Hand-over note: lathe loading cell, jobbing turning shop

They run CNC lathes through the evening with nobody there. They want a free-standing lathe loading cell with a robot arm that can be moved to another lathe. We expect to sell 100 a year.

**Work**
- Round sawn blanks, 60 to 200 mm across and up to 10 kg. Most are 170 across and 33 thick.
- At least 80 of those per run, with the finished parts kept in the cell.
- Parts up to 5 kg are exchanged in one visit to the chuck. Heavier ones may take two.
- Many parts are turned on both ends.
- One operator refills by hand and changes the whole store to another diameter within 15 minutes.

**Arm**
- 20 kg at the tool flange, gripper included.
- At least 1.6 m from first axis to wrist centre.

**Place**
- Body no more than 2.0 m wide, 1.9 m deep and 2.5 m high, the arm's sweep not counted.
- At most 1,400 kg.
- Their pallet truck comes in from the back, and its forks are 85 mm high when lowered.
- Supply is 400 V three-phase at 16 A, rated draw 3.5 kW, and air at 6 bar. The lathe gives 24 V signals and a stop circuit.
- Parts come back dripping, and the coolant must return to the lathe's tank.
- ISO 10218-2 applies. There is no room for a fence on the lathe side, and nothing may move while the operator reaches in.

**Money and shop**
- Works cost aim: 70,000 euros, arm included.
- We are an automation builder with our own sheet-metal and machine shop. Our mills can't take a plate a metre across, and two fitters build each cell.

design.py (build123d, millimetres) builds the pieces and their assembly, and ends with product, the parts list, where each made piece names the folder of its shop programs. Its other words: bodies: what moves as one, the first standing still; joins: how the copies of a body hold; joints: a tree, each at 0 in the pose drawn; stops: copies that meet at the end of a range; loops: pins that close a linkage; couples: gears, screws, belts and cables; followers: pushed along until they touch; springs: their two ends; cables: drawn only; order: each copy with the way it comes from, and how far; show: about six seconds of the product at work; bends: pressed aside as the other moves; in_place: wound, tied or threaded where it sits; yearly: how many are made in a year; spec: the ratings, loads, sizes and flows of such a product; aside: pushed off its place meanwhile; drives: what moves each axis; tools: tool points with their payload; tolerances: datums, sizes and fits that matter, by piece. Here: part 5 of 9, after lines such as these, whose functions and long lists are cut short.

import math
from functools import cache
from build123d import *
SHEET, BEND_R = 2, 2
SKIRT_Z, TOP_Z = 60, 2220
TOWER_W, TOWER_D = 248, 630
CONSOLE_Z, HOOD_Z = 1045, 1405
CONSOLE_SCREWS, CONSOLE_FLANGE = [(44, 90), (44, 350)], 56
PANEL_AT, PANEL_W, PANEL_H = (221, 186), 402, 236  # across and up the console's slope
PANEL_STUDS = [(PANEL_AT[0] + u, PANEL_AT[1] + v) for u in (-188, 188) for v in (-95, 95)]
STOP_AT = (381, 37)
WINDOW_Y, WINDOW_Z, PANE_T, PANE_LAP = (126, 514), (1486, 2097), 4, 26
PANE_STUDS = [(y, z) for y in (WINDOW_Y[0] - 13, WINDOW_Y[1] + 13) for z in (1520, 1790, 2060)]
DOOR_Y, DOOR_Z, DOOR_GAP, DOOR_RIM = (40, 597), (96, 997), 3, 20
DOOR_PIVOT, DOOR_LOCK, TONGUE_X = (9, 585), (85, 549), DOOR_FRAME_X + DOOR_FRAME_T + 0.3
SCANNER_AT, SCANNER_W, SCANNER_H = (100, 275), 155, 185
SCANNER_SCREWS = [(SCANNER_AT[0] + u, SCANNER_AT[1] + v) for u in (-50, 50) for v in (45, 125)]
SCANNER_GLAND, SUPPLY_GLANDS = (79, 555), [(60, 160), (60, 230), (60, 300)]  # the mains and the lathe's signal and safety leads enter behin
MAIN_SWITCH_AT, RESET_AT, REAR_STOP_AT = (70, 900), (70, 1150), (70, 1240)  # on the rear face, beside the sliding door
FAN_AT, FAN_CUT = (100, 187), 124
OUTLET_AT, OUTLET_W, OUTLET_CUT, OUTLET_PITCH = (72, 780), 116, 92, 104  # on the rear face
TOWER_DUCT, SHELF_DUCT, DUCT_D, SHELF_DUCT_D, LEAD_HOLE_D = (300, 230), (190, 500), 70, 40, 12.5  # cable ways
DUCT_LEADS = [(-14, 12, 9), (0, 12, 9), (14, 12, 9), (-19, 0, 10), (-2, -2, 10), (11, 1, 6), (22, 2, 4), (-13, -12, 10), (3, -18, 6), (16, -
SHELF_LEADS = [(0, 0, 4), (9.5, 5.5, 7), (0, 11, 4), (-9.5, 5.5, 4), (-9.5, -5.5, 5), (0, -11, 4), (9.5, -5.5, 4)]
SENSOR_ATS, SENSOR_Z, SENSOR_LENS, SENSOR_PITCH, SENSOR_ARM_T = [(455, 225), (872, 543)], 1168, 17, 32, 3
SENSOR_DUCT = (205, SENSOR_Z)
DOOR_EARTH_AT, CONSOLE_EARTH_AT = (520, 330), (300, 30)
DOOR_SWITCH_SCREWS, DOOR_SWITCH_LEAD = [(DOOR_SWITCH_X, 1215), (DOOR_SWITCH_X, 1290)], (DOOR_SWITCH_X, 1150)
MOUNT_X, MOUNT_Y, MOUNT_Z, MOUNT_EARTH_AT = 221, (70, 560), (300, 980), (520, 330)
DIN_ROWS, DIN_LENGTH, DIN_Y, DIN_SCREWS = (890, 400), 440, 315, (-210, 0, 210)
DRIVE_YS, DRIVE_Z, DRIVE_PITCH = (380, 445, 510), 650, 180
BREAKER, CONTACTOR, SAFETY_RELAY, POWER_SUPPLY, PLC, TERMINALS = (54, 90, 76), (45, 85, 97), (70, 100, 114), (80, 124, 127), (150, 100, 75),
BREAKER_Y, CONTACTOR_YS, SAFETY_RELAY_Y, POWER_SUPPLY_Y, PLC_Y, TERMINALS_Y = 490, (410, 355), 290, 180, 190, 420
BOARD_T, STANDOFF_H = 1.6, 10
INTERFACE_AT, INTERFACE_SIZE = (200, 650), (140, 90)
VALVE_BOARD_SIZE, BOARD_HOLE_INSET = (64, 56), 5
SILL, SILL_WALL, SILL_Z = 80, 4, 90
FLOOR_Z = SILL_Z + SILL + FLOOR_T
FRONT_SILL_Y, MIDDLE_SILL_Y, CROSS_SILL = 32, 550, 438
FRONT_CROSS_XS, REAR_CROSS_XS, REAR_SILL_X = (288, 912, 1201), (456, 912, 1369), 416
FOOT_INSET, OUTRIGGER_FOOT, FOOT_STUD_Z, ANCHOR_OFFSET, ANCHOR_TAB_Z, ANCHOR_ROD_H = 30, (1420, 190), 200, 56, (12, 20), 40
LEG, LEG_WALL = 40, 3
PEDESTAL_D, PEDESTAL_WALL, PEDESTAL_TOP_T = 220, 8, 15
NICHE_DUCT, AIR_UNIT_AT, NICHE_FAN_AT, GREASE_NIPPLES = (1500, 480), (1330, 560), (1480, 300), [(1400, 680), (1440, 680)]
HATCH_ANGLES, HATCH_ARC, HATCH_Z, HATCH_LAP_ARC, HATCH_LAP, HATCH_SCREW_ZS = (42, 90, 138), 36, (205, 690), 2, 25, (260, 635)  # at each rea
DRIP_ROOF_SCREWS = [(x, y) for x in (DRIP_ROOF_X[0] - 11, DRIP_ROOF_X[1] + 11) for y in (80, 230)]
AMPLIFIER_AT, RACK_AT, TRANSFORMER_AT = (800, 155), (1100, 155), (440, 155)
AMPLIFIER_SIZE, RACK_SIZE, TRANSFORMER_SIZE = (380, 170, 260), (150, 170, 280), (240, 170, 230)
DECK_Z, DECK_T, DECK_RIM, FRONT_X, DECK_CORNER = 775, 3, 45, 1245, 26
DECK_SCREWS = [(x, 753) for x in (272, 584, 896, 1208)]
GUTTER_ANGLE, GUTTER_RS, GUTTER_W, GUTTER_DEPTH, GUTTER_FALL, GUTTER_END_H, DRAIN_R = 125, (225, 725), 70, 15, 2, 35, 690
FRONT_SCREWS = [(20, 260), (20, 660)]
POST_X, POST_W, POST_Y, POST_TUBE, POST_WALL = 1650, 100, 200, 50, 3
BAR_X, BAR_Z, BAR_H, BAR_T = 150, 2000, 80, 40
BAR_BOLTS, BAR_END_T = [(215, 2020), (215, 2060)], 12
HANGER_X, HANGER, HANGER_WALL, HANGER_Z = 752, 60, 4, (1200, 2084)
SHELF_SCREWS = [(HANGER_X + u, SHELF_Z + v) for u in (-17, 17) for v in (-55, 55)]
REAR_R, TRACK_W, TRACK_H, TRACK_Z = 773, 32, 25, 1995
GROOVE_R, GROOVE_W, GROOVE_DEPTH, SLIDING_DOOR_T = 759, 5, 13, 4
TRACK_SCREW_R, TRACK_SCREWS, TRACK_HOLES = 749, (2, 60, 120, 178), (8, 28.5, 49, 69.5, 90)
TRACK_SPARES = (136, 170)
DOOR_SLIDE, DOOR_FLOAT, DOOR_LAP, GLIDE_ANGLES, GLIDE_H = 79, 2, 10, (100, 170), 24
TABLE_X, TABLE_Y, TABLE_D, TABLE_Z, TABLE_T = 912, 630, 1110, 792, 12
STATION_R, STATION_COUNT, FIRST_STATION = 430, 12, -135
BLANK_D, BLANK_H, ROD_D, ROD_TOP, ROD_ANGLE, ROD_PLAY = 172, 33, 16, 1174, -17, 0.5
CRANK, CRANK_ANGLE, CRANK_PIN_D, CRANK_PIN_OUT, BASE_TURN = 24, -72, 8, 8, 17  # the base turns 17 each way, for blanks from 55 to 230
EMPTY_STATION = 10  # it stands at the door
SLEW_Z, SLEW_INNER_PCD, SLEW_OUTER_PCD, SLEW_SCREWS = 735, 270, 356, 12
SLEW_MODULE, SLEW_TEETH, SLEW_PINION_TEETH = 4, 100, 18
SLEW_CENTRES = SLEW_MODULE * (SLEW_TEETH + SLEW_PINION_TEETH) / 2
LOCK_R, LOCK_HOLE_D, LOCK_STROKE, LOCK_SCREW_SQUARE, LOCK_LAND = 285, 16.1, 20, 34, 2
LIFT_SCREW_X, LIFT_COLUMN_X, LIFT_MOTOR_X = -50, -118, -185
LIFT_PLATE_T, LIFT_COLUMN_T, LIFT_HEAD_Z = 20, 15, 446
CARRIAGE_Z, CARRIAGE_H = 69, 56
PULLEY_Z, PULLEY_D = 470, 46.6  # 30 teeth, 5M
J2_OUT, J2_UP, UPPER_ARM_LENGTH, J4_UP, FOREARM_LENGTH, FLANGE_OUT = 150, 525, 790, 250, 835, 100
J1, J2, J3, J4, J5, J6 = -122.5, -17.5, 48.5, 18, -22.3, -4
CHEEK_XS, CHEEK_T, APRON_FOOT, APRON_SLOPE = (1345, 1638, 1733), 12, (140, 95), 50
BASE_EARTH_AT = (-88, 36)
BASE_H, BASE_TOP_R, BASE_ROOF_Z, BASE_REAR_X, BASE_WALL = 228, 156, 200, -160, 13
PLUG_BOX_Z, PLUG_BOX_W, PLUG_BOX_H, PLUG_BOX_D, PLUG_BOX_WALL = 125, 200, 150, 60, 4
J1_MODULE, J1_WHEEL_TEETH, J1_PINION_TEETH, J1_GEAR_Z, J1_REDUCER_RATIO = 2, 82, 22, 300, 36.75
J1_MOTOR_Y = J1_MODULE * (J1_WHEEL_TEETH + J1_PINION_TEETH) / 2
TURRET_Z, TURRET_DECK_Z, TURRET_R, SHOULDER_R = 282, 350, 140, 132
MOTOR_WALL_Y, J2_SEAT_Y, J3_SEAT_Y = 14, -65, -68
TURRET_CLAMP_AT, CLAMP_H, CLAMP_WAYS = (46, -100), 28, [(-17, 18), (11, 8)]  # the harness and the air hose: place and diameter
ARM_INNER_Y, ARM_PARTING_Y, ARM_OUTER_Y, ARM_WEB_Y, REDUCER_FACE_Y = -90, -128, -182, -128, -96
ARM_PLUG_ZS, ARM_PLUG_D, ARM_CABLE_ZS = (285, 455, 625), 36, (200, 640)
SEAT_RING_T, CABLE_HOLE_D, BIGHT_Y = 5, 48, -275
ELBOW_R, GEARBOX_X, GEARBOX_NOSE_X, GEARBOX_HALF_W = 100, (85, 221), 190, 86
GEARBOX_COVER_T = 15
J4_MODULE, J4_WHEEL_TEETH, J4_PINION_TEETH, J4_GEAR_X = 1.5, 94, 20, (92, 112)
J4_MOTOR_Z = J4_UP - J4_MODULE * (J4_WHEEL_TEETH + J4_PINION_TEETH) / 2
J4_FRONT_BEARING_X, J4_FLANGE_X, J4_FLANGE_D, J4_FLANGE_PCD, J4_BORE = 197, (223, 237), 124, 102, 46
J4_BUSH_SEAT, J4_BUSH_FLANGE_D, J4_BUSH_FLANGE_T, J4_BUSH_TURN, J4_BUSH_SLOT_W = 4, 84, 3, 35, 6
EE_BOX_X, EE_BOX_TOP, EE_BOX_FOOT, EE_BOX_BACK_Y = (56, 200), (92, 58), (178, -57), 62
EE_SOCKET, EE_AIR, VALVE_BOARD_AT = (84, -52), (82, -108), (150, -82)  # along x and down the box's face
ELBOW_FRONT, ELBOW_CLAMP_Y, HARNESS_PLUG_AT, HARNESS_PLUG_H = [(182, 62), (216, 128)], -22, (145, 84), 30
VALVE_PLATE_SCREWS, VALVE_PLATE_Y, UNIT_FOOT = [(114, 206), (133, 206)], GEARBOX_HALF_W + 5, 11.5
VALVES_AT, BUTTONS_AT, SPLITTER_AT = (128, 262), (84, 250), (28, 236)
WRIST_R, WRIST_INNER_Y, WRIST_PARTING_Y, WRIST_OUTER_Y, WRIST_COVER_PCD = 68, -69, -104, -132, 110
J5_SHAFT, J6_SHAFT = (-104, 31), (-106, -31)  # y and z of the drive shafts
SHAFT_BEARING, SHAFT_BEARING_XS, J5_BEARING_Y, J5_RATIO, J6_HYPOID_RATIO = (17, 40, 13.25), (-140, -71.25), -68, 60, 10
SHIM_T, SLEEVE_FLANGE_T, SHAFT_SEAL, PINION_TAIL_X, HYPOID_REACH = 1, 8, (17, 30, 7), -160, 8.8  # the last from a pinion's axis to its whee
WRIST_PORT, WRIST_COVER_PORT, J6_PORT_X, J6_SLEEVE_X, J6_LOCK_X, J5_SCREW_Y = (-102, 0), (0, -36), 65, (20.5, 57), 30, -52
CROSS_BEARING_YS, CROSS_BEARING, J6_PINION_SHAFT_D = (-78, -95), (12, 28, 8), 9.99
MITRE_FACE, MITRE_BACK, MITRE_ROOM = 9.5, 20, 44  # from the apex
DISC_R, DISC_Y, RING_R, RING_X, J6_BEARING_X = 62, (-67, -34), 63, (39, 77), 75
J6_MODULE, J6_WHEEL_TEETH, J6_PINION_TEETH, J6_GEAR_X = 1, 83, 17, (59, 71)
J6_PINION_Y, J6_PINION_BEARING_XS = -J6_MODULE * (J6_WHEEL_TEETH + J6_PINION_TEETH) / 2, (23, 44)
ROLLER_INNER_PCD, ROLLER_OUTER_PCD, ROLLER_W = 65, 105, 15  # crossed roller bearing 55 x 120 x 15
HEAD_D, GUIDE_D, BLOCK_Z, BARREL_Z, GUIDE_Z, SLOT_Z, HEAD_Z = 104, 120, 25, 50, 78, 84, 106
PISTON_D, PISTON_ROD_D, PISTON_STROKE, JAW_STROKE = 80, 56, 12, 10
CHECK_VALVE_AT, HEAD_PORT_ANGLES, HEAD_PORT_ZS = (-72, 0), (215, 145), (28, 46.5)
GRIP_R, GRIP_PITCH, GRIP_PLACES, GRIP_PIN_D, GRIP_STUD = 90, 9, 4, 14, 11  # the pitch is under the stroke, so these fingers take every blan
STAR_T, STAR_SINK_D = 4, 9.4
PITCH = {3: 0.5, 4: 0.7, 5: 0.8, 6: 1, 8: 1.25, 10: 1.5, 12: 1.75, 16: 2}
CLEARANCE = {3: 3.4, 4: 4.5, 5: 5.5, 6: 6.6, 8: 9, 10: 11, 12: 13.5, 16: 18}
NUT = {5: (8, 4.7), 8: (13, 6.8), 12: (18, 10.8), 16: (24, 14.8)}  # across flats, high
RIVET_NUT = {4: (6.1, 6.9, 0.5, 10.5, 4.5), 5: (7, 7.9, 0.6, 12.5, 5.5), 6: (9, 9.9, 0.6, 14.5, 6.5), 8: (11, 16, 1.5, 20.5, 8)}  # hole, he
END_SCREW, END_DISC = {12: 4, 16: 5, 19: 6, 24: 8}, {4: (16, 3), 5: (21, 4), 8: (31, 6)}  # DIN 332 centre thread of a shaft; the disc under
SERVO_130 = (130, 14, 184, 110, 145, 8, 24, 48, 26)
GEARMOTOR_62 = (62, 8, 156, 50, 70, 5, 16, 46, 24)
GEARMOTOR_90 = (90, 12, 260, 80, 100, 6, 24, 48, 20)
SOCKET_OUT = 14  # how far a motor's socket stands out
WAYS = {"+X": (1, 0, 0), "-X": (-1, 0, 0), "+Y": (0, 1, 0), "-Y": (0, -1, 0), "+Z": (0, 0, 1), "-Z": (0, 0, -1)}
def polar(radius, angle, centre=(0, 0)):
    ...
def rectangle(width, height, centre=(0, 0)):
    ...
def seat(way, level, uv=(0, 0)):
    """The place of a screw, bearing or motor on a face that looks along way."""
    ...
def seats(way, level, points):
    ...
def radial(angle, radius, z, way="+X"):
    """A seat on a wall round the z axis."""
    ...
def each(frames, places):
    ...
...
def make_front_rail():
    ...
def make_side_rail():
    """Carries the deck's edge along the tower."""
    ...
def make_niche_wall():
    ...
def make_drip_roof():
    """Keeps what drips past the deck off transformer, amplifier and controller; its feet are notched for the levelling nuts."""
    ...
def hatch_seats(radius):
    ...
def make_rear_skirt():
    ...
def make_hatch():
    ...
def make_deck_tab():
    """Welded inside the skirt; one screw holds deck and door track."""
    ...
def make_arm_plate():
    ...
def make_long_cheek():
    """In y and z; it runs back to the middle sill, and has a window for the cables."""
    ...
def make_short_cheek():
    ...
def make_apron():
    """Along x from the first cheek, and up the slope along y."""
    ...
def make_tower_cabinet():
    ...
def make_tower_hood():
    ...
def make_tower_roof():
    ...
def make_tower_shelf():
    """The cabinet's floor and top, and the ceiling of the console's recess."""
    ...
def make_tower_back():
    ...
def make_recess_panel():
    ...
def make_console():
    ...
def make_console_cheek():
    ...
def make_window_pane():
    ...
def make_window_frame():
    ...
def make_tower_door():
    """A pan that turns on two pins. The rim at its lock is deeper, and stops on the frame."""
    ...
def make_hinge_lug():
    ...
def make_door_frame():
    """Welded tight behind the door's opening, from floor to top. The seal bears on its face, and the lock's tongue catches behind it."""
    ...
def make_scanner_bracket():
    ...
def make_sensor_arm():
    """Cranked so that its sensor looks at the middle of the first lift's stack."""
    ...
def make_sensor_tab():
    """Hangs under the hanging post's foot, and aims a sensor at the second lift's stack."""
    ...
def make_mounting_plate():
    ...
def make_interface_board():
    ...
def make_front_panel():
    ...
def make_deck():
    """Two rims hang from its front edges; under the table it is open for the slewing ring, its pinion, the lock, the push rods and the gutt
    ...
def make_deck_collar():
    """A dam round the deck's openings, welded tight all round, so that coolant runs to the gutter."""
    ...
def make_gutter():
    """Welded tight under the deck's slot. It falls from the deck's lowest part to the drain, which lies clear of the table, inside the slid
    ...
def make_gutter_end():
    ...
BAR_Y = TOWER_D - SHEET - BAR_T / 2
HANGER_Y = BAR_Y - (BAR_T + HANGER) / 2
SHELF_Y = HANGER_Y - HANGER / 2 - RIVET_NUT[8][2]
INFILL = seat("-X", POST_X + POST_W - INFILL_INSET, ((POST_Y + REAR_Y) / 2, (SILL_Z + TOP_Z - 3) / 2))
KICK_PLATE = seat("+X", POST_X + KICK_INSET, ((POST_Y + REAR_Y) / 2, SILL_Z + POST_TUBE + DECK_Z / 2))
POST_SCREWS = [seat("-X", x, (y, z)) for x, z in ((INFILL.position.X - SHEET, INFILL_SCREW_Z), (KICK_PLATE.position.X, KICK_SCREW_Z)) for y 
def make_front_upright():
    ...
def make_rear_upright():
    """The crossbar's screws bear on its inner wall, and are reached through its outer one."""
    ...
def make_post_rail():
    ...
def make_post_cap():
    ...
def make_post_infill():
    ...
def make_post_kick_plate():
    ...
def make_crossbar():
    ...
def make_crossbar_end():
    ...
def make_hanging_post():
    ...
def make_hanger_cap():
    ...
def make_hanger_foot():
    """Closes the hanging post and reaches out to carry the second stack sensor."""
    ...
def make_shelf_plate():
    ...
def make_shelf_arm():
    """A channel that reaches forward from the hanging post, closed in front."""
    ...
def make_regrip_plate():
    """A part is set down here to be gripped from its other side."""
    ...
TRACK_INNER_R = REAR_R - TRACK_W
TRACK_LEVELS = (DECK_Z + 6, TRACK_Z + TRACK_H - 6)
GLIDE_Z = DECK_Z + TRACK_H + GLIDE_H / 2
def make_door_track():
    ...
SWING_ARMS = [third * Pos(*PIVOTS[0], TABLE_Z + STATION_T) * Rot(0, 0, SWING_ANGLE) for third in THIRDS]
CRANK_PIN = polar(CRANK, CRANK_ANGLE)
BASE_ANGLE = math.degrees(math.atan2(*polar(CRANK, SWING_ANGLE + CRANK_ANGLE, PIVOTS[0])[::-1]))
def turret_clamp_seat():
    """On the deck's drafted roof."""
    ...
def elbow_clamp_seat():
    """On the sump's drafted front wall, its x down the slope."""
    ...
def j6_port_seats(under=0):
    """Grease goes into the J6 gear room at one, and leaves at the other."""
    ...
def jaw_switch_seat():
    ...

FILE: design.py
@cache
def make_pusher_star():
    """Three arms between the fingers push a blank home in the chuck; its screw is sunk below their face."""
    corners = [(*polar(*spot), r) for a in (60, 180, 300) for *spot, r in ((130, a - 2.5, 4), (130, a + 2.5, 4), (15, a + 60, 12))]
    with BuildPart() as star:
        extrude(outline(corners), STAR_T)
        Turned((0, 0), (CLEARANCE[4], 0), (CLEARANCE[4], STAR_T - (STAR_SINK_D - CLEARANCE[4]) / 2), (STAR_SINK_D, STAR_T), (0, STAR_T), mode=Mode.SUBTRACT)
    return star.part


# ---- Places of the drives and of repeated fittings

TABLE_MOTOR = TABLE * Pos(0, SLEW_CENTRES, SLEW_Z - PEDESTAL_TOP_T)
TABLE_ROTOR = TABLE_MOTOR * meshed(90, SLEW_TEETH, SLEW_PINION_TEETH)
TABLE_LOCK = TABLE * Pos(0, -LOCK_R, SLEW_Z - PEDESTAL_TOP_T)
STATION_BASES, STATION_ARMS = each(STATIONS, [Pos(0, 0, TABLE_Z) * Rot(0, 0, BASE_ANGLE)]), each(STATIONS, SWING_ARMS)
CRANK_PINS = each(STATION_ARMS, [Pos(*CRANK_PIN, -CRANK_PIN_OUT)])
FULL_STATIONS = [k for k in range(1, STATION_COUNT) if k != EMPTY_STATION]
LIFT_MOTORS = each(LIFTS, [Pos(LIFT_MOTOR_X, 0, LIFT_HEAD_Z)])
LIFT_SCREWS = each(LIFTS, [Pos(LIFT_SCREW_X, 0, 0)])
LIFT_BEARINGS = each(LIFT_SCREWS, [Pos(0, 0, LIFT_PLATE_T - 12), Pos(0, 0, LIFT_HEAD_Z)])
BALL_NUTS = each(CARRIAGES, [Pos(LIFT_SCREW_X, 0, -CARRIAGE_H / 2)])
J1_MOTOR = TURRET * seat("-Z", TURRET_DECK_Z, (0, J1_MOTOR_Y))
J1_ROTOR = J1_MOTOR * meshed(-90, J1_WHEEL_TEETH, J1_PINION_TEETH)
J2_MOTOR, J2_REDUCER = TURRET * seat("-Y", MOTOR_WALL_Y, SHOULDER), TURRET * seat("-Y", J2_SEAT_Y, SHOULDER)
J3_MOTOR, J3_REDUCER = ELBOW * seat("-Y", MOTOR_WALL_Y), ELBOW * seat("-Y", J3_SEAT_Y)
J4_MOTOR = ELBOW * seat("+X", GEARBOX_X[0] - GEARBOX_COVER_T - J4_BUSH_FLANGE_T, (0, J4_MOTOR_Z))
J4_ROTOR = J4_MOTOR * meshed(-90, J4_WHEEL_TEETH, J4_PINION_TEETH, J4)
J4_AXIS, J4_SPINDLE = ELBOW * seat("+X", 0, (0, J4_UP)), FOREARM * seat("+X", 0)
WRIST_SHAFTS = WRIST_HOUSING * seats("+X", 0, (J5_SHAFT, J6_SHAFT))
J5_MOTOR, J6_MOTOR = each(WRIST_SHAFTS, [Pos(0, 0, WRIST_JOINT - SLEEVE_FLANGE_T)])
SHAFT_BEARINGS = each(WRIST_SHAFTS, [Pos(0, 0, x) for x in SHAFT_BEARING_XS])
J5_BEARING, J6_BEARING = seat("+Y", J5_BEARING_Y - ROLLER_W), WRIST * seat("+X", J6_BEARING_X) * Rot(0, 0, 22.5)
J5_AXIS, J6_AXIS = WRIST * seat("-Y", 0), FLANGE * seat("+X", 0)
CROSS_BEARINGS = [WRIST * seat("+Y", y) for y in CROSS_BEARING_YS]
DRIVING_MITRE = WRIST * seat("-Y", J6_PINION_Y)
J6_PINION = WRIST * seat("+X", 0, (J6_PINION_Y, 0)) * meshed(180, J6_WHEEL_TEETH, J6_PINION_TEETH, J6)
J6_SLEEVE = WRIST * seat("+X", J6_SLEEVE_X[0], (J6_PINION_Y, 0)) * Rot(0, 0, 90)
J1_CAP, J2_CAP, J3_CAP, J4_CAP = J1_MOTOR * Rot(0, 0, 90), J2_MOTOR * Rot(0, 0, -90), J3_MOTOR * Rot(0, 0, -90), J4_MOTOR
J1_STOP_BOLTS = [BASE * seat("+Z", BASE_H, J1_STOPS[0]), TURRET * seat("-Z", TURRET_Z, J1_STOPS[1])]
SEAT_RINGS = UPPER_ARM * seats("-Y", ARM_WEB_Y, [(0, 0), (0, UPPER_ARM_LENGTH)])
CLAMPS = [TURRET * turret_clamp_seat(), ELBOW * elbow_clamp_seat()]
HARNESS_PLUG = ELBOW * seat("+Z", EE_BOX_FOOT[1] + SHEET, HARNESS_PLUG_AT)
WRIST_PLUGS = [WRIST_HOUSING * seat("-Y", WRIST_OUTER_Y + 0.5, WRIST_PORT), WRIST_HOUSING * seat("-Y", WRIST_OUTER_Y) * Pos(*WRIST_COVER_PORT, 4), *WRIST * j6_port_seats(1)]
HEAD_PORTS = each(HEADS, [radial(angle, HEAD_D / 2, z) for angle, z in zip(HEAD_PORT_ANGLES, HEAD_PORT_ZS)])
JAW_SWITCHES = each(HEADS, [jaw_switch_seat()])
VALVE_UNITS = ELBOW * seats("+Y", VALVE_PLATE_Y, (VALVES_AT, BUTTONS_AT, SPLITTER_AT))
BOX_FACE = ELBOW * EE_BOX_FACE
VALVE_BOARD = BOX_FACE * seat("-Y", -STANDOFF_H, VALVE_BOARD_AT)
INTERFACE_BOARD = seat("-X", MOUNT_X + 3 - STANDOFF_H, INTERFACE_AT)
PLUG_PLATE_X = BASE_REAR_X - PLUG_BOX_D - 4
SCANNER = Pos(SCANNER_AT[0], -8, SCANNER_AT[1])
DOOR_PINS = [seat("+Z", DOOR_Z[0], DOOR_PIVOT), seat("-Z", DOOR_Z[1], DOOR_PIVOT)]
DOOR_LATCH = seat("-X", 0, DOOR_LOCK) * Rot(0, 0, 180)
STILE_R = TRACK_INNER_R - 10.1
SCREEN_SCREWS = TABLE * [radial(angle, REAR_R + SHEET, z) for angle in TRACK_HOLES for z in TRACK_LEVELS] + TABLE * [radial(angle, GROOVE_R - SLIDING_DOOR_T / 2, GLIDE_Z, "-X") for angle in GLIDE_ANGLES]
SCREEN_SCREWS += TABLE * actuator_seats(GROOVE_R + SLIDING_DOOR_T / 2) + seats("-Y", TOWER_D - SHEET, DOOR_SWITCH_SCREWS)
MOUNT_FACE = MOUNT_X - RIVET_NUT[5][2]
SERVO_DRIVES = seats("-X", MOUNT_FACE, [(y, DRIVE_Z) for y in DRIVE_YS])
CONTROLLER = [(AMPLIFIER_SIZE, AMPLIFIER_AT), (RACK_SIZE, RACK_AT), (TRANSFORMER_SIZE, TRANSFORMER_AT)]
AMPLIFIER_TOP, RACK_TOP, TRANSFORMER_TOP = [FLOOR_Z + size[2] for size, _ in CONTROLLER]
MAINS_ROW, LOW_ROW = DIN_ROWS
FANS = [seat("-Y", y - RIVET_NUT[4][2], at) for y, at in ((0, FAN_AT), (MIDDLE_SILL_Y, NICHE_FAN_AT))]
AIR_UNIT, MAIN_SWITCH, RESET = seat("-Y", MIDDLE_SILL_Y - RIVET_NUT[4][2], AIR_UNIT_AT), seat("+Y", TOWER_D, MAIN_SWITCH_AT), seat("+Y", TOWER_D, RESET_AT)
EARTH_STUDS = [seat("-X", MOUNT_X, MOUNT_EARTH_AT), seat("+X", SHEET, DOOR_EARTH_AT), CONSOLE * seat("+X", SHEET, CONSOLE_EARTH_AT)]
UNIT_SCREWS = [unit * place for unit, pitch in zip([*VALVE_UNITS, *SENSORS], (56, 100, 132, SENSOR_PITCH, SENSOR_PITCH)) for place in seats("+Z", UNIT_FOOT, unit_screws((0, 0), pitch))]
UNIT_SCREWS += seats("-Y", AIR_UNIT.position.Y - 3, AIR_UNIT_SCREWS)
BASE_EARTH = BASE * seat("-X", BASE_REAR_X, BASE_EARTH_AT)
OUTLET = seat("+Y", TOWER_D + RIVET_NUT[4][2], OUTLET_AT)
STOP_BUTTONS = [CONSOLE * seat("-X", 0, STOP_AT), seat("+Y", TOWER_D, REAR_STOP_AT)]
SHELF_LEVELS = (DOOR_Z[0] - 5, CONSOLE_Z, HOOD_Z + SHEET)
PULLEYS = each(LIFT_SCREWS, [Pos(0, 0, PULLEY_Z)]) + each(LIFT_MOTORS, [Pos(0, 0, PULLEY_Z - LIFT_HEAD_Z)])
TABLE_PINION_END, J1_PINION_END = TABLE_ROTOR * Pos(0, 0, GEARMOTOR_90[7] + 1), J1_ROTOR * Pos(0, 0, SERVO_130[7] + 1)
J4_PINION_END, MITRE_END = J4_ROTOR * Pos(0, 0, GEARMOTOR_62[7] + 1), DRIVING_MITRE * seat("-Z", MITRE_FACE)
PULLEY_ENDS = each(PULLEYS, [Pos(0, 0, 25)])


def on_rail(y, row):
    return seat("-X", MOUNT_FACE, (y, row))


# ---- The product

STEEL, ALLOY_STEEL, GEAR_STEEL, BEARING_STEEL = "mild steel S235", "alloy steel 42CrMo4", "case-hardening steel 16MnCr5", "bearing steel 100Cr6"
ALUMINIUM, A356, IRON, BRASS, PLASTIC = "aluminium 6061-T6", "aluminium A356", "cast iron", "brass C360", "PA6-GF30"
DARK, YELLOW, GREY, BLACK = "#3b3f43 paint", "#f7c600 paint", "#6b6b66 paint", "#1c1c1d paint"
BRIGHT, BLACKENED, ZINC, NICKEL, ALUMINIUM_FACE = "steel", "blackened steel", "zinc steel", "nickel", "aluminium"
BLACK_ANODISED, HARD_ANODISED, RUBBER = "#202022 anodised aluminium", "#77706a anodised aluminium", "black rubber"
YELLOW_PLASTIC, BLACK_PLASTIC, PALE_PLASTIC, RED, BLUE = "#f7c600 plastic", "#161616 plastic", "#d9d9d6 plastic", "#c8201e plastic", "#2f8fd8 plastic"

TURRET_MOTOR_NAME = "J1 and J2 AC servo motor 200 V 2.5 kW, 12 N m, with 24 V brake and absolute encoder"
J3_MOTOR_NAME = "J3 AC servo motor 200 V 1 kW, 4 N m, with 24 V brake and absolute encoder"
J4_MOTOR_NAME = "J4 AC servo gear motor 200 V 0.5 kW, 22 N m at its output shaft, with 24 V brake and absolute encoder"
WRIST_MOTOR_NAME = "J5 and J6 AC servo motor 200 V 0.4 kW, 1.3 N m, with 24 V brake and absolute encoder"

TABLE_MOTOR_NAME = "AC servo gear motor 400 V 0.4 kW, 77 N m at its output shaft, with 24 V brake and absolute encoder"
LIFT_MOTOR_NAME = "AC servo motor 400 V 0.75 kW, 2.4 N m, with 24 V brake and absolute encoder"
J1_REDUCER_NAME = "hollow cycloidal reducer 36.75:1, 1400 N m, with main bearings and seals"
J2_REDUCER_NAME = "cycloidal reducer 156:1, 1570 N m, with main bearings and seals"
J3_REDUCER_NAME = "cycloidal reducer 161:1, 610 N m, with main bearings and seals"
J5_HYPOID_NAME, J6_HYPOID_NAME = "lapped hypoid reducer set 60:1", "lapped hypoid reducer set 10:1"
MITRE_NAME = "lapped mitre gearbox set 1:1, module 1.5, 18 teeth"
ROLLER_BEARING_NAME = "sealed crossed roller bearing 55 x 120 x 15 with bolt holes"
SLEWING_RING_NAME = "four-point slewing ring 236 x 408 x 45, module 4, 100 teeth"
BALL_SCREW_NAME, RAIL_NAME = "ball screw 25 x 10 with flanged nut and machined ends", "profile rail 20 x 418 with flanged block"
TABLE_LOCK_NAME = "air locking cylinder 32 x 20, non-rotating, with diamond taper pin, 24 V valve and two position switches"
DOOR_LOCK_NAME = "quarter-turn cabinet lock M22 with detent"
PANEL_NAME, STOP_NAME = "15 inch touch panel computer 24 V 35 W", "emergency stop button 22 mm, two break contacts, 24 V 3 A"
SCANNER_NAME, DOOR_SWITCH_NAME = "safety laser scanner 24 V 19 W, 190 degrees", "guard locking switch, spring to lock, 2500 N, two channels for door and bolt, 24 V 4 W"
MAIN_SWITCH_NAME = "main switch with padlockable handle, 3 poles, 400 V 25 A, for a 22 mm hole"
SHAFT_BEARING_NAME = "tapered roller bearing 30203, 17 x 40 x 13.25"
J4_FRONT_BEARING_NAME, J4_REAR_BEARING_NAME = "angular contact ball bearing 71816 AC, 80 x 100 x 10", "sealed angular contact ball bearing 71812 AC, 60 x 78 x 10"  # back to back


def made(folder, material, finish, **more):
    return {"folder": folder, "material": material, "finish": finish, **more}


def bought(name, material, finish, grams, **more):
    return {"bought": name, "material": material, "finish": finish, "grams": grams, **more}


def copies(name, count, first=1):
    return [f"{name}-{k}" for k in range(first, first + count)]


def spot(frame, x=0, y=0, z=0):
    return [round(v, 3) for v in (frame * Pos(x, y, z)).position]


def along(way, frame=CELL):
    return [round(v, 6) for v in (frame * Pos(WAYS[way])).position - frame.position]


def male(d, top, tip, pitch=None, at=(0, 0)):
    return [{"male": True, "d": d, "pitch": pitch or PITCH[d], "from": [*at, top], "to": [*at, tip]}]


def female(d, depth, places, pitch=None):
    return [{"male": False, "d": d, "pitch": pitch or PITCH[d], "from": spot(place), "to": spot(place, z=-depth)} for place in places]


def rivet_thread(size):
    _, _, high, length, thread = RIVET_NUT[size]
    return female(size, thread, [Pos(0, 0, high - length + thread)])


def centre_thread(shaft, end):
    return female(END_SCREW[shaft], 2.5 * END_SCREW[shaft], [end])


def joined(kind, firsts, seconds):
    """Each of firsts with its share of seconds."""
    return [[first, seconds[k * len(seconds) // len(firsts)], kind] for k, first in enumerate(firsts)]


def hinge(name, on, moves, frame, way="+Z", **more):
    return {"name": name, "type": "hinge", "on": on, "moves": moves, "at": spot(frame), "axis": along(way, frame), **more}


def slide(name, on, moves, frame, way, travel, **more):
    return {**hinge(name, on, moves, frame, way, **more), "type": "slide", "range": travel}


def spinning(body, on, frame):
    return hinge(body, on, body, frame)


def pin_in_slot(slotted, pinned, frame, way):
    """The pin stands at the frame's origin, and the slot runs along its x."""
    return {"type": "slot", "between": [slotted, pinned], "at": spot(frame), "axis": along(way, frame), "along": along("+X", frame)}


def geared(follows, drive, ratio, follower, driver, **more):
    return {"follows": follows, "drive": drive, "ratio": ratio, "between": [follower, driver], **more}


def servo(joint, motor, rated, peak, speed, copy=1, **more):
    return {"joint": joint, "by": [f"{motor} stator-{copy}", f"{motor} rotor-{copy}"], "rated": rated, "peak": peak, "speed": speed, "brake": True, **more}


def motor(name, copy=1):
    return [f"{name} motor {part}-{copy}" for part in ("stator", "rotor", "brake", "encoder")]


def rings(name, copy=1):
    return [f"{name} {part} ring-{copy}" for part in ("outer", "inner")]


def arm_pose(*angles):
    return {f"J{k}": angle for k, angle in enumerate(angles, 1)}


def put(names, way="+Z", travel=60, frame=CELL):
    return {"put": [names] if isinstance(names, str) else names, "from": along(way, frame), "travel": travel}


def led(names, *moves):
    """A way of several straight moves, from the place outward; each is a vector, or a frame and a vector in it."""
    path = [spot(Location((0, 0, 0), move[0].orientation), *move[1:]) if isinstance(move[0], Location) else list(move) for move in moves]
    return {"put": [names] if isinstance(names, str) else names, "path": path}


def group(name, *steps):
    return {"group": name, "steps": list(steps)}


FRAMES = {"frame": CELL, "turret": TURRET, "upper arm": UPPER_ARM, "elbow": ELBOW, "forearm": FOREARM, "wrist": WRIST, "flange": FLANGE}


def cable(d, finish, *runs):
    """Each run is a body and points in that body's frame, or in the frame that follows its name."""
    through = []
    for body, *points in runs:
        frame = points.pop(0) if isinstance(points[0], Location) else FRAMES[body]
        through += [[body, spot(frame, *p)] for p in points]
    spots = [Vector(p) for _, p in through]
    for k, entry in enumerate(through):
        legs = [(b - a).normalized() for a, b in zip(spots[max(k - 1, 0) : k + 1], spots[max(k, 1) : k + 2])]
        entry.append([round(v, 4) for v in sum(legs, Vector()).normalized()])
    return {"d": d, "finish": finish, "through": through}


def lug(stud, u, v):
    """A lead leaves an earth stud's lug flat along the sheet."""
    return [spot(EARTH_STUDS[stud], r * u, r * v, z) for r, z in ((6, 2.5), (18, 5))]


def terminal(y, row, size, end, across=0):
    """A lead's way out of a terminal on the upper (1) or lower (-1) shoulder of a device on the rails."""
    _, high, deep = size
    return [(MOUNT_FACE - 0.7 * deep, y + across, row + end * 0.375 * high), (MOUNT_FACE - 0.7 * deep - 35, y + across, row + end * (0.375 * high + 22))]


def wire(d, *points, finish=RUBBER):
    return cable(d, finish, ("frame", *points))


def link(d, first, second, *between):
    return wire(d, *first, *between, *second[::-1])


def through_back(k):
    """A lead's way through its place in the entry in the tower's back, from outside in."""
    u, v, _ = DUCT_LEADS[k]
    return [(x, TOWER_DUCT[0] + u, TOWER_DUCT[1] + v) for x in (TOWER_W + 8, TOWER_W - SHEET - 8)]


def through_shelf(k, level=CONSOLE_Z):
    """A lead's way down through its place in a shelf's entry."""
    u, v, _ = SHELF_LEADS[k]
    return [(SHELF_DUCT[0] + u, SHELF_DUCT[1] + v, z) for z in (level + 8, level - SHEET - 8)]


def drive_lead(k, *rest):
    """From a servo drive's lowest plug through the tower's back."""
    y = DRIVE_YS[k]
    start = [(MOUNT_FACE - 162, y, DRIVE_Z - 45), (28, y, DRIVE_Z - 100), (50 + 15 * k, y - 50, 350), (130, TOWER_DUCT[0] + DUCT_LEADS[k][0] + 5, 255), *through_back(k)[::-1]]
    return wire(9, *start, *rest, finish="#e8731a plastic")


def through_j1(x, y):
    return [("frame", BASE, (x - 30, y, 165), (x, y, BASE_H)), ("turret", (x, y, TURRET_DECK_Z - 15))]


def through_j4(y, z):
    return [("elbow", (45, y, J4_UP + z)), ("forearm", ELBOW, (J4_FLANGE_X[1], y, J4_UP + z))]


def drive_plug(k, up, across):
    """A lead's way out of a plug on a servo drive's front."""
    return [(MOUNT_FACE - out, DRIVE_YS[k] + across * spread, DRIVE_Z + up) for out, spread in ((162, 1), (184, 3))]


def motor_lead(body, cap, motor):
    """A lead's last stretch, along a motor into its angled socket."""
    return (body, cap, *[(motor[0] / 2 + SOCKET_OUT / 2, 0, -share * motor[2]) for share in (0.62, 0.85)])


def from_plug(k):
    return ("elbow", HARNESS_PLUG, *[(17 * (k // 2) - 31, 15 * (k % 2) - 7.5, HARNESS_PLUG_H + up) for up in (0, 16)])


def over_j2_and_j3(k, x):
    """From the turret's clamp in a bight to the upper arm, up its inside, and in a second bight to the elbow's clamp."""
    (low, high), way, bight = ARM_CABLE_ZS, CLAMP_WAYS[k][0], BIGHT_Y - 16 * k
    first, second = [[(way, y, CLAMP_H / 2) for y in (side * 12, -side * 12)] for side in (1, -1)]
    inside = [(x, ARM_OUTER_Y + 6, low), (x, ARM_PARTING_Y, low + 90), (x, ARM_PARTING_Y, high - 90), (x, ARM_OUTER_Y + 6, high)]
    return [
        ("turret", CLAMPS[0], *first), ("turret", (TURRET_CLAMP_AT[0] + way, -195, 362), (90 + way, bight + 15, 425)),
        ("upper arm", (0, bight, 0), (x, bight + 15, low - 60), *inside, (x, bight + 30, high + 45), (0, bight, UPPER_ARM_LENGTH)),
        ("elbow", (130, bight + 12, 68 - 12 * k), (218, -192 - 8 * k, 115 - 24 * k), (232 - 6 * k, -100, 114 - 26 * k)), ("elbow", CLAMPS[1], *second),
    ]


OVER_STACK, NEAR_BLANK, AT_BLANK = (-3.63, 17.74, -8.51, -18.15, -8.97, 196.2), (-2.87, 19.09, -5.66, -16.84, -13.18, 195.24), (-2.36, 20.17, -3.95, -16.11, -15.98, 194.78)
WAITING, AT_CHUCK = (20, -8, -6, 0, 0), (98, 16.1, -10.5, -46.7, -34.2, 117.5)
GRIPPED = (GRIP_R + JAW_STROKE - (BLANK_D + GRIP_PIN_D) / 2) * PISTON_STROKE / JAW_STROKE - 0.3
CONDUIT_X = 550
GREY_LEAD, YELLOW_LEAD, BLUE_HOSE, EARTH_LEAD = "#9a9c9e plastic", "#f2d21b plastic", "#2f8fd8 plastic", "#8fbf2a plastic"


def lift_steps(k):
    """One stack lift, built on the bench."""

    def own(name, count=1):
        return copies(name, count, (k - 1) * count + 1)

    return [
        group(
            f"carriage {k}", put(own("Lift carriage")), put(own("Push rod")), put(own("Push rod screw"), "-Z", 90), put(own("Ball screw") + own("Ball nut"), "-Z", 500), put(own("Ball nut screw", 4), "-Z", 30),
        ),
        group(
            f"lift {k}", put(own("Lift column")), put(own("Lift rail") + own("Rail block"), "+X"),
            {**put(own("Lift rail screw", 7), "+X"), "aside": {f"Rail block-{k}": [0, 0, 470 - CARRIAGES[k - 1].position.Z + FLOOR_Z]}}, put(f"@carriage {k}", "+X", 150), put(own("Carriage screw", 4), "+X", 120),
            group(f"lift foot {k}", put(own("Lift foot")), put(rings("Lift bearing", 2 * k - 1))), put(f"@lift foot {k}", "-Z"), put(own("Column screw", 4)[:2], "-Z"),
            group(f"lift head {k}", put(own("Lift head")), put(rings("Lift bearing", 2 * k), "-Z"), put(own("Rod bush"))), put(f"@lift head {k}", "+Z", 480), put(own("Column screw", 4)[2:]),
            put(motor("Lift", k), "-Z", 80), put(own("Lift motor screw", 4), "-Z", 190), put(own("Lift motor nut", 4)), put([f"Lift pulley-{k}", f"Lift pulley-{k + 2}"]),
            {"put": own("Lift belt"), "in_place": "wound"},  # an endless belt, which goes on together with its pulleys
            *[put([f"{part}-{k}", f"{part}-{k + 2}"]) for part in ("End disc M5", "End disc screw")],
        ),
        put(f"@lift {k}", "+Z", 700), put(own("Lift foot washer", 4), "+Z", 20), put(own("Lift foot screw", 4), "+Z", 40),
    ]


def head_steps(k):
    """One gripper head: its piston and jaws are pinned together in its body, then the whole is screwed to the block."""
    head, first = HEADS[k - 1], 3 * k - 2
    pusher = [group("stem", put("Pusher stem-1"), put("Pusher key-1", "+X", 10, head)), put("@stem", "-Z", 60, head), put("Pusher stop-1", "+Z", 40, head), put("Pusher spring-1", "+Z", 50, head), put("Pusher star-1", "+Z", 30, head), put("Pusher screw-1", "+Z", 30, head)]
    return [
        group(f"piston {k}", put(f"Gripper piston-{k}"), {"put": [f"Piston seal-{k}"], "in_place": "opened"}, put(f"Piston magnet-{k}", "-Z", 10, head)),
        group(
            f"barrel {k}", put(f"Gripper barrel-{k}"), put(f"Barrel seal-{2 * k - 1}", "-Z", 10, head), put(f"Barrel seal-{2 * k}", "+Z", 10, head), put(f"Jaw switch-{k}", "+Z", 20, JAW_SWITCHES[k - 1]),
            *[put(f"Push-in fitting-{2 * k - 1 + j}", "+Z", 20, HEAD_PORTS[2 * k - 2 + j]) for j in (0, 1)],
        ),
        group(
            f"head {k}", put(f"Gripper body-{k}"), {"put": [f"Rod seal-{k}"], "in_place": "opened"}, put(f"@piston {k}", "-Z", 80, head),
            *[step for j, third in enumerate(THIRDS) for step in (put(f"Base jaw-{first + j}", "+X", 70, head * third), put(f"Wedge pin-{first + j}", "+Y", 90, head * third))],
            *[put(names, "+X", 20, head * third) for j, third in enumerate(THIRDS) for names in (f"Sensor holder-{first + j}", copies("Sensor holder screw", 2, 2 * (first + j) - 1))],
            put(f"@barrel {k}", "-Z", 50, head),
        ),
        put(f"Check valve-{k}", "+Z", 60, head), put(f"Check valve screw-{k}", "+Z", 70, head), put(copies("Barrel dowel", 2, 2 * k - 1), "+Z", 15, head),
        put(f"@head {k}", "+Z", 60, head), put(copies("Gripper head screw", 3, first), "+Z", 110, head),
        group(f"pusher {k}", put(f"Pusher cap-{k}"), *pusher * (k == 1)), put(f"@pusher {k}", "+Z", 40, head), put(copies("Pusher cap screw", 3, first), "+Z", 20, head),
        put(copies("Centring sleeve", 6, 6 * k - 5), "+Z", 100, head), put(copies("Gripper finger", 3, first), "+Z", 60, head), put(copies("Finger screw", 6, 6 * k - 5), "+Z", 60, head), put(copies("Grip pin", 3, first), "+Z", 30, head),
    ]


if __name__ == "__main__":
    assembly = Compound(children=[
        *[place * make_long_sill() for place in [seat("+X", TOWER_W, (FRONT_SILL_Y + SILL / 2, MIDDLE_Z)), seat("+X", REAR_SILL_X, (REAR_Y + CROSS_SILL + SILL / 2, MIDDLE_Z))]],  # Long sill
        seat("+X", TOWER_W, (MIDDLE_SILL_Y + SILL / 2, MIDDLE_Z)) * make_middle_sill(),  # Middle sill-1
        *[place * make_cross_sill() for place in [seat("+Y", FRONT_SILL_Y + SILL, (x, MIDDLE_Z)) for x in FRONT_CROSS_XS] + [seat("-Y", REAR_Y + CROSS_SILL, (x, MIDDLE_Z)) * Rot(0, 0, 180) for x in REAR_CROSS_XS]],  # Cross sill
        seat("+X", CHEEK_XS[0] + CHEEK_T, (OUTRIGGER_FOOT[1], MIDDLE_Z)) * make_outrigger_sill(),  # Outrigger sill-1
        *[place * ring(CLEARANCE[16], 27, SILL - 2 * SILL_WALL) for place in seats("+Z", SILL_Z + SILL_WALL, FOOT_POINTS)],  # Foot spacer
        *[place * make_levelling_foot() for place in FEET],  # Levelling foot
        *[place * make_anchor_rod() for place in ANCHORS],  # Anchor rod
        *[place * ring(13, 24, 2.5) for place in each(ANCHORS, [Pos(0, 0, ANCHOR_TAB_Z[1])])],  # Anchor washer
        *[place * nut(12) for place in each(ANCHORS, [Pos(0, 0, ANCHOR_TAB_Z[0] - NUT[12][1])]) + each(ANCHORS, [Pos(0, 0, ANCHOR_TAB_Z[1] + 2.5)])],  # Anchor nut
        *[place * nut(16) for place in seats("-Z", SILL_Z, FOOT_POINTS) + seats("+Z", FLOOR_Z, FOOT_POINTS[:4]) + seats("+Z", SILL_Z + SILL, FOOT_POINTS[4:])],  # Foot nut
        make_floor_plate(),  # Floor plate-1
        TABLE * Pos(0, 0, FLOOR_Z) * make_pedestal(),  # Pedestal-1
        TABLE * Pos(0, 0, SLEW_Z) * make_pedestal_top(),  # Pedestal top-1
        *[place * make_leg() for place in [Pos(x, LEG_Y, FLOOR_Z) for x in LEG_XS]],  # Leg
        seat("+X", LEG_XS[0] - LEG / 2, (LEG_Y, RAIL_Z)) * make_front_rail(),  # Front rail-1
        seat("+Y", LEG_Y + LEG / 2, (TOWER_W + LEG / 2, RAIL_Z)) * make_side_rail(),  # Side rail-1
        *[place * rivet_nut(6) for place in seats("-X", LEG_XS[0] - LEG / 2, FRONT_SCREWS) + seats("+X", NICHE_X, FRONT_SCREWS) + seats("-Y", LEG_Y - LEG / 2, DECK_SCREWS) + TABLE * hatch_seats(REAR_R)],  # Frame rivet nut
        make_niche_wall(),  # Niche wall-1
        TABLE * make_rear_skirt(),  # Rear skirt-1
        *[place * make_hatch() for place in [TABLE * Rot(0, 0, angle) for angle in HATCH_ANGLES]],  # Hatch
        *[place * make_deck_tab() for place in [TABLE * Rot(0, 0, angle) * Pos(0, 0, DECK_Z - DECK_T) for angle in TRACK_SCREWS]],  # Deck tab
        BASE * make_arm_plate(),  # Arm plate-1
        *[place * make_long_cheek() for place in [Pos(x, 0, 0) for x in CHEEK_XS[:2]]],  # Long cheek
        Pos(CHEEK_XS[2], 0, 0) * make_short_cheek(),  # Short cheek-1
        Pos(CHEEK_XS[0], *APRON_FOOT) * Rot(180 - APRON_SLOPE, 0, 0) * make_apron(),  # Apron-1
        Pos(POST_X + POST_W / 2, POST_Y + POST_TUBE / 2, SILL_Z) * make_front_upright(),  # Front upright-1
        Pos(POST_X + POST_W / 2, REAR_Y - POST_TUBE / 2, SILL_Z) * make_rear_upright(),  # Rear upright-1
        *[place * make_post_rail() for place in [seat("+Y", POST_Y + POST_TUBE, (POST_X + POST_W / 2, z)) for z in (SILL_Z + POST_TUBE / 2, TOP_Z - 3 - POST_TUBE / 2)]],  # Post rail
        Pos(POST_X + POST_W / 2, (POST_Y + REAR_Y) / 2, TOP_Z - 3) * make_post_cap(),  # Post cap-1
        INFILL * make_post_infill(),  # Post infill-1
        KICK_PLATE * make_post_kick_plate(),  # Post kick plate-1
        *[place * clinch_nut(6) for place in each(POST_SCREWS, [seat("-Z", -SHEET)])],  # Post nut
        seat("+X", BAR_X, (BAR_Y, BAR_Z + BAR_H / 2)) * make_crossbar(),  # Crossbar-1
        seat("+X", POST_X, (BAR_Y, BAR_Z + BAR_H / 2)) * make_crossbar_end(),  # Crossbar end-1
        *[place * cap_screw(8, 16) for place in seats("+X", POST_X + 3, [(BAR_Y, z) for _, z in BAR_BOLTS])],  # Crossbar screw
        *[place * ring(8.4, 14, BAR_T - 2 * POST_WALL) for place in seats("+Y", BAR_Y - BAR_T / 2 + POST_WALL, BAR_BOLTS)],  # Crossbar spacer
        *[place * cap_screw(8, 55) for place in seats("-Y", BAR_Y - BAR_T / 2, BAR_BOLTS)],  # Crossbar bolt
        *[place * nut(8) for place in seats("+Y", TOWER_D, BAR_BOLTS)],  # Crossbar nut
        Pos(HANGER_X, HANGER_Y, HANGER_Z[0]) * make_hanging_post(),  # Hanging post-1
        Pos(HANGER_X, HANGER_Y, HANGER_Z[1]) * make_hanger_cap(),  # Hanger cap-1
        Pos(HANGER_X, HANGER_Y, HANGER_Z[0]) * make_hanger_foot(),  # Hanger foot-1
        make_shelf_plate(),  # Shelf plate-1
        make_shelf_arm(),  # Shelf arm-1
        make_regrip_plate(),  # Regrip plate-1
        *[place * rivet_nut(8) for place in seats("-Y", HANGER_Y - HANGER / 2, SHELF_SCREWS)],  # Shelf rivet nut
        *[place * button_screw(8, 30) for place in seats("-Y", SHELF_Y - 6, SHELF_SCREWS)],  # Shelf screw
        make_front_panel(),  # Front panel-1
        *[place * button_screw(6, 20) for place in seats("-X", TOWER_W - SHEET, FRONT_SCREWS) + seats("+X", FRONT_X, FRONT_SCREWS) + seats("-Y", 0, DECK_SCREWS) + TABLE * hatch_seats(HATCH_R)],  # Panel screw
        make_deck(),  # Deck-1
        TABLE * Pos(0, 0, DECK_Z) * make_deck_collar(),  # Deck collar-1
        *[place * make_rod_wiper() for place in seats("+Z", DECK_Z, LIFT_POINTS)],  # Rod wiper
        GUTTER * make_gutter(),  # Gutter-1
        *[place * make_gutter_end() for place in [GUTTER * seat(way, r, (0, DECK_Z - DECK_T - GUTTER_END_H / 2)) for way, r in zip(("-X", "+X"), GUTTER_RS)]],  # Gutter end
        GUTTER * GUTTER_DRAIN * bulkhead(25, 26, (32, 0), (30, 0.8), bore=18),  # Deck drain-1
        *[place * button_screw(6, 10) for place in seats("+Z", DECK_Z, DECK_TOP_SCREWS) + POST_SCREWS + TABLE * seats("-Z", TRACK_Z, [polar(TRACK_SCREW_R, 180 - a) for a in TRACK_SPARES])],  # Trim screw
        make_deck_bead(),  # Deck bead-1
        make_tower_cabinet(),  # Tower cabinet-1
        make_tower_hood(),  # Tower hood-1
        Pos(0, 0, TOP_Z - SHEET) * make_tower_roof(),  # Tower roof-1
        *[place * make_tower_shelf() for place in [Pos(0, 0, z - SHEET) for z in SHELF_LEVELS]],  # Tower shelf
        make_tower_back(),  # Tower back-1
        make_recess_panel(),  # Recess panel-1
        make_mounting_plate(),  # Mounting plate-1
        *[place * make_hinge_lug() for place in [Pos(0, 0, DOOR_Z[0] - 5), Pos(0, 0, DOOR_Z[1])]],  # Hinge lug
        make_door_frame(),  # Door frame-1
        make_sensor_arm(),  # Sensor arm-1
        SENSORS[1] * make_sensor_tab(),  # Sensor tab-1
        *[place * make_stack_sensor() for place in SENSORS],  # Stack sensor
        *[place * weld_stud(5, 14) for place in seats("+X", SHEET, PANE_STUDS)],  # Window stud
        make_window_pane(),  # Window pane-1
        make_window_frame(),  # Window frame-1
        *[place * nut(5) for place in seats("+X", 2 * SHEET + PANE_T, PANE_STUDS) + CONSOLE * seats("+X", SHEET, PANEL_STUDS) + each(EARTH_STUDS, [Pos(0, 0, 2)])],  # Stud nut
        make_tower_door(),  # Tower door-1
        make_door_seal(),  # Door seal-1
        *[place * ring(6.1, 12, DOOR_GAP) for place in DOOR_PINS],  # Hinge washer
        *[place * make_hinge_screw() for place in each(DOOR_PINS, [Pos(0, 0, 5.2)])],  # Hinge screw
        DOOR_LATCH * bulkhead(22, 16, (28, 0), (28, 4, 1), bore=14.1),  # Lock barrel-1
        DOOR_LATCH * make_lock_insert(),  # Lock insert-1
        DOOR_LATCH * make_lock_tongue(),  # Lock tongue-1
        DOOR_LATCH * seat("-Z", -TONGUE_X - 3) * button_screw(5, 10),  # Lock tongue screw-1
        make_console(),  # Console-1
        make_console_cheek(),  # Console cheek-1
        *[place * clinch_nut(5) for place in seats("+Z", CONSOLE_Z + SHEET, CONSOLE_SCREWS)],  # Console nut
        *[place * cap_screw(5, 8) for place in seats("-Z", CONSOLE_Z - SHEET, CONSOLE_SCREWS)],  # Console screw
        CONSOLE * seat("-X", 0, PANEL_AT) * make_touch_panel(),  # Touch panel-1
        CONSOLE * seat("-X", 0, PANEL_AT) * make_touch_glass(),  # Touch glass-1
        *[place * bulkhead(22, 45, (60, 0), (60, 1), (30, 1), (30, 11)) for place in STOP_BUTTONS],  # Stop button
        *[place * make_stop_head() for place in STOP_BUTTONS],  # Stop head
        *[place * nut(22, 27, 5) for place in each([*STOP_BUTTONS, RESET, DOOR_LATCH], [seat("-Z", -SHEET)])],  # Ring nut
        make_scanner_bracket(),  # Scanner bracket-1
        SCANNER * make_scanner_housing(),  # Scanner housing-1
        SCANNER * make_scanner_window(),  # Scanner window-1
        SCANNER * make_scanner_plug(),  # Scanner plug-1
        *[place * cap_screw(6, 20) for place in seats("+Y", SHEET, SCANNER_SCREWS) + SCANNER * scanner_side_seats()],  # Scanner screw
        seat("-Y", 0, SCANNER_GLAND) * bulkhead(16, 8, (22, 0), (22, 5), (19, 5), (19, 20, 3), bore=9),  # Scanner gland-1
        seat("+Y", SHEET, SCANNER_GLAND) * nut(16, 20, 4),  # Gland nut-1
        *[place * bulkhead(25, 9, (32, 0), (32, 6), (29, 6), (29, 26, 4), bore=15) for place in seats("+Y", TOWER_D, SUPPLY_GLANDS)],  # Supply gland
        *[place * nut(25, 30, 4) for place in [*seats("-Y", TOWER_D - SHEET, SUPPLY_GLANDS), GUTTER * GUTTER_DRAIN * seat("-Z", -SHEET)]],  # Supply gland nut
        *[place * make_filter_fan() for place in FANS],  # Filter fan
        *[place * rivet_nut(4) for place in each(FANS, seats("+Z", -RIVET_NUT[4][2], fan_screws())) + seats("-Y", MIDDLE_SILL_Y, AIR_UNIT_SCREWS) + seats("+Y", TOWER_D, rectangle(OUTLET_PITCH, OUTLET_PITCH, OUTLET_AT))],  # Sheet rivet nut
        OUTLET * make_outlet_filter(),  # Outlet filter-1
        *[place * button_screw(4, 16) for place in each(FANS, seats("+Z", 3, fan_screws())) + OUTLET * seats("+Z", 3, rectangle(OUTLET_PITCH, OUTLET_PITCH))],  # Filter fan screw
        MAIN_SWITCH * make_main_switch_handle(),  # Main switch handle-1
        MAIN_SWITCH * seat("-Z", -SHEET) * make_main_switch(),  # Main switch-1
        RESET * bulkhead(22, 42, (30, 0), (30, 9, 1), (24, 9), (24, 11, 1)),  # Reset button-1
        *[place * weld_stud(5, 14) for place in EARTH_STUDS],  # Earth stud
        *[place * ring(5.3, 10, 1) for place in [*each(EARTH_STUDS, [Pos(0, 0, 1)]), BASE_EARTH]],  # Earth lug
        BASE_EARTH * Pos(0, 0, 1) * cap_screw(5, 10),  # Earth screw-1
        *[place * make_din_rail() for place in [on_rail(DIN_Y, row) for row in DIN_ROWS]],  # DIN rail

        *[place * rivet_nut(5) for place in seats("-X", MOUNT_X, DIN_RAIL_SCREWS + DRIVE_SCREWS)],  # Plate rivet nut
        *[place * button_screw(5, 16) for place in seats("-X", MOUNT_FACE - 1, DIN_RAIL_SCREWS)],  # DIN rail screw
        on_rail(BREAKER_Y, MAINS_ROW) * din_device(*BREAKER),  # Main breaker-1
        *[place * din_device(*CONTACTOR) for place in [on_rail(y, MAINS_ROW) for y in CONTACTOR_YS]],  # Contactor
        on_rail(SAFETY_RELAY_Y, MAINS_ROW) * din_device(*SAFETY_RELAY),  # Safety relay-1
        on_rail(POWER_SUPPLY_Y, MAINS_ROW) * din_device(*POWER_SUPPLY),  # Power supply-1
        on_rail(PLC_Y, LOW_ROW) * din_device(*PLC),  # Cell controller-1
        on_rail(TERMINALS_Y, LOW_ROW) * din_device(*TERMINALS),  # Terminal row-1
        *[place * make_servo_drive() for place in SERVO_DRIVES],  # Servo drive
        *[place * cap_screw(5, 16) for place in seats("-X", MOUNT_FACE - 3, DRIVE_SCREWS)],  # Servo drive screw
        *[place * ring(3, 4.2, STANDOFF_H) for place in INTERFACE_BOARD * seats("+Z", -STANDOFF_H, board_holes(INTERFACE_SIZE)) + VALVE_BOARD * seats("+Z", -STANDOFF_H, board_holes(VALVE_BOARD_SIZE))],  # Board standoff
        INTERFACE_BOARD * make_interface_board(),  # Interface board-1
        *[place * cap_screw(3, 6) for place in INTERFACE_BOARD * seats("+Z", BOARD_T, board_holes(INTERFACE_SIZE)) + VALVE_BOARD * seats("+Z", BOARD_T, board_holes(VALVE_BOARD_SIZE))],  # Board screw
        Pos(*AMPLIFIER_AT, FLOOR_Z) * make_arm_amplifier(),  # Arm amplifier-1
        Pos(*RACK_AT, FLOOR_Z) * controller_module(RACK_SIZE, 4),  # Arm controller-1
        Pos(*TRANSFORMER_AT, FLOOR_Z) * controller_module(TRANSFORMER_SIZE, 10),  # Transformer-1
        *[place * cap_screw(6, 10) for size, centre in CONTROLLER for place in seats("+Z", FLOOR_Z + 3, module_screws(size, centre))],  # Controller screw
        make_drip_roof(),  # Drip roof-1
        *[place * cap_screw(6, 8) for place in seats("+Z", FLOOR_Z + SHEET, DRIP_ROOF_SCREWS)],  # Drip roof screw
        *[place * bulkhead(10, 14, (14, 0), (14, 5), (5, 6), (5, 10), (6.5, 12), (5, 15), bore=2) for place in seats("-Y", MIDDLE_SILL_Y, GREASE_NIPPLES)],  # Grease nipple
        *[place * nut(10, 14, 3) for place in seats("+Y", MIDDLE_SILL_Y + SHEET, GREASE_NIPPLES)],  # Grease nipple nut
        seat("-Y", MIDDLE_SILL_Y, NICHE_DUCT) * grommet(DUCT_D),  # Duct grommet-1
        seat("+X", TOWER_W, TOWER_DUCT) * lead_entry(DUCT_D, tuple(DUCT_LEADS)),  # Duct entry-1
        seat("+Z", SHELF_LEVELS[1], SHELF_DUCT) * lead_entry(SHELF_DUCT_D, tuple(SHELF_LEADS)),  # Shelf entry-1
        *[place * lead_entry(SHELF_DUCT_D, tuple(SHELF_LEADS[:1])) for place in [seat("+Z", z, SHELF_DUCT) for z in SHELF_LEVELS[::2]]],  # Shelf grommet
        *[place * lead_entry(LEAD_HOLE_D, tuple(SHELF_LEADS[:1])) for place in [seat("+X", TOWER_W, SENSOR_DUCT), seat("+Y", TOWER_D, DOOR_SWITCH_LEAD)]],  # Lead grommet
        AIR_UNIT * make_air_unit(),  # Air unit-1
        *[place * make_door_track() for place in [TABLE * Pos(0, 0, DECK_Z), TABLE * Pos(0, 0, TRACK_Z + TRACK_H) * Rot(0, 180, 0)]],  # Door track
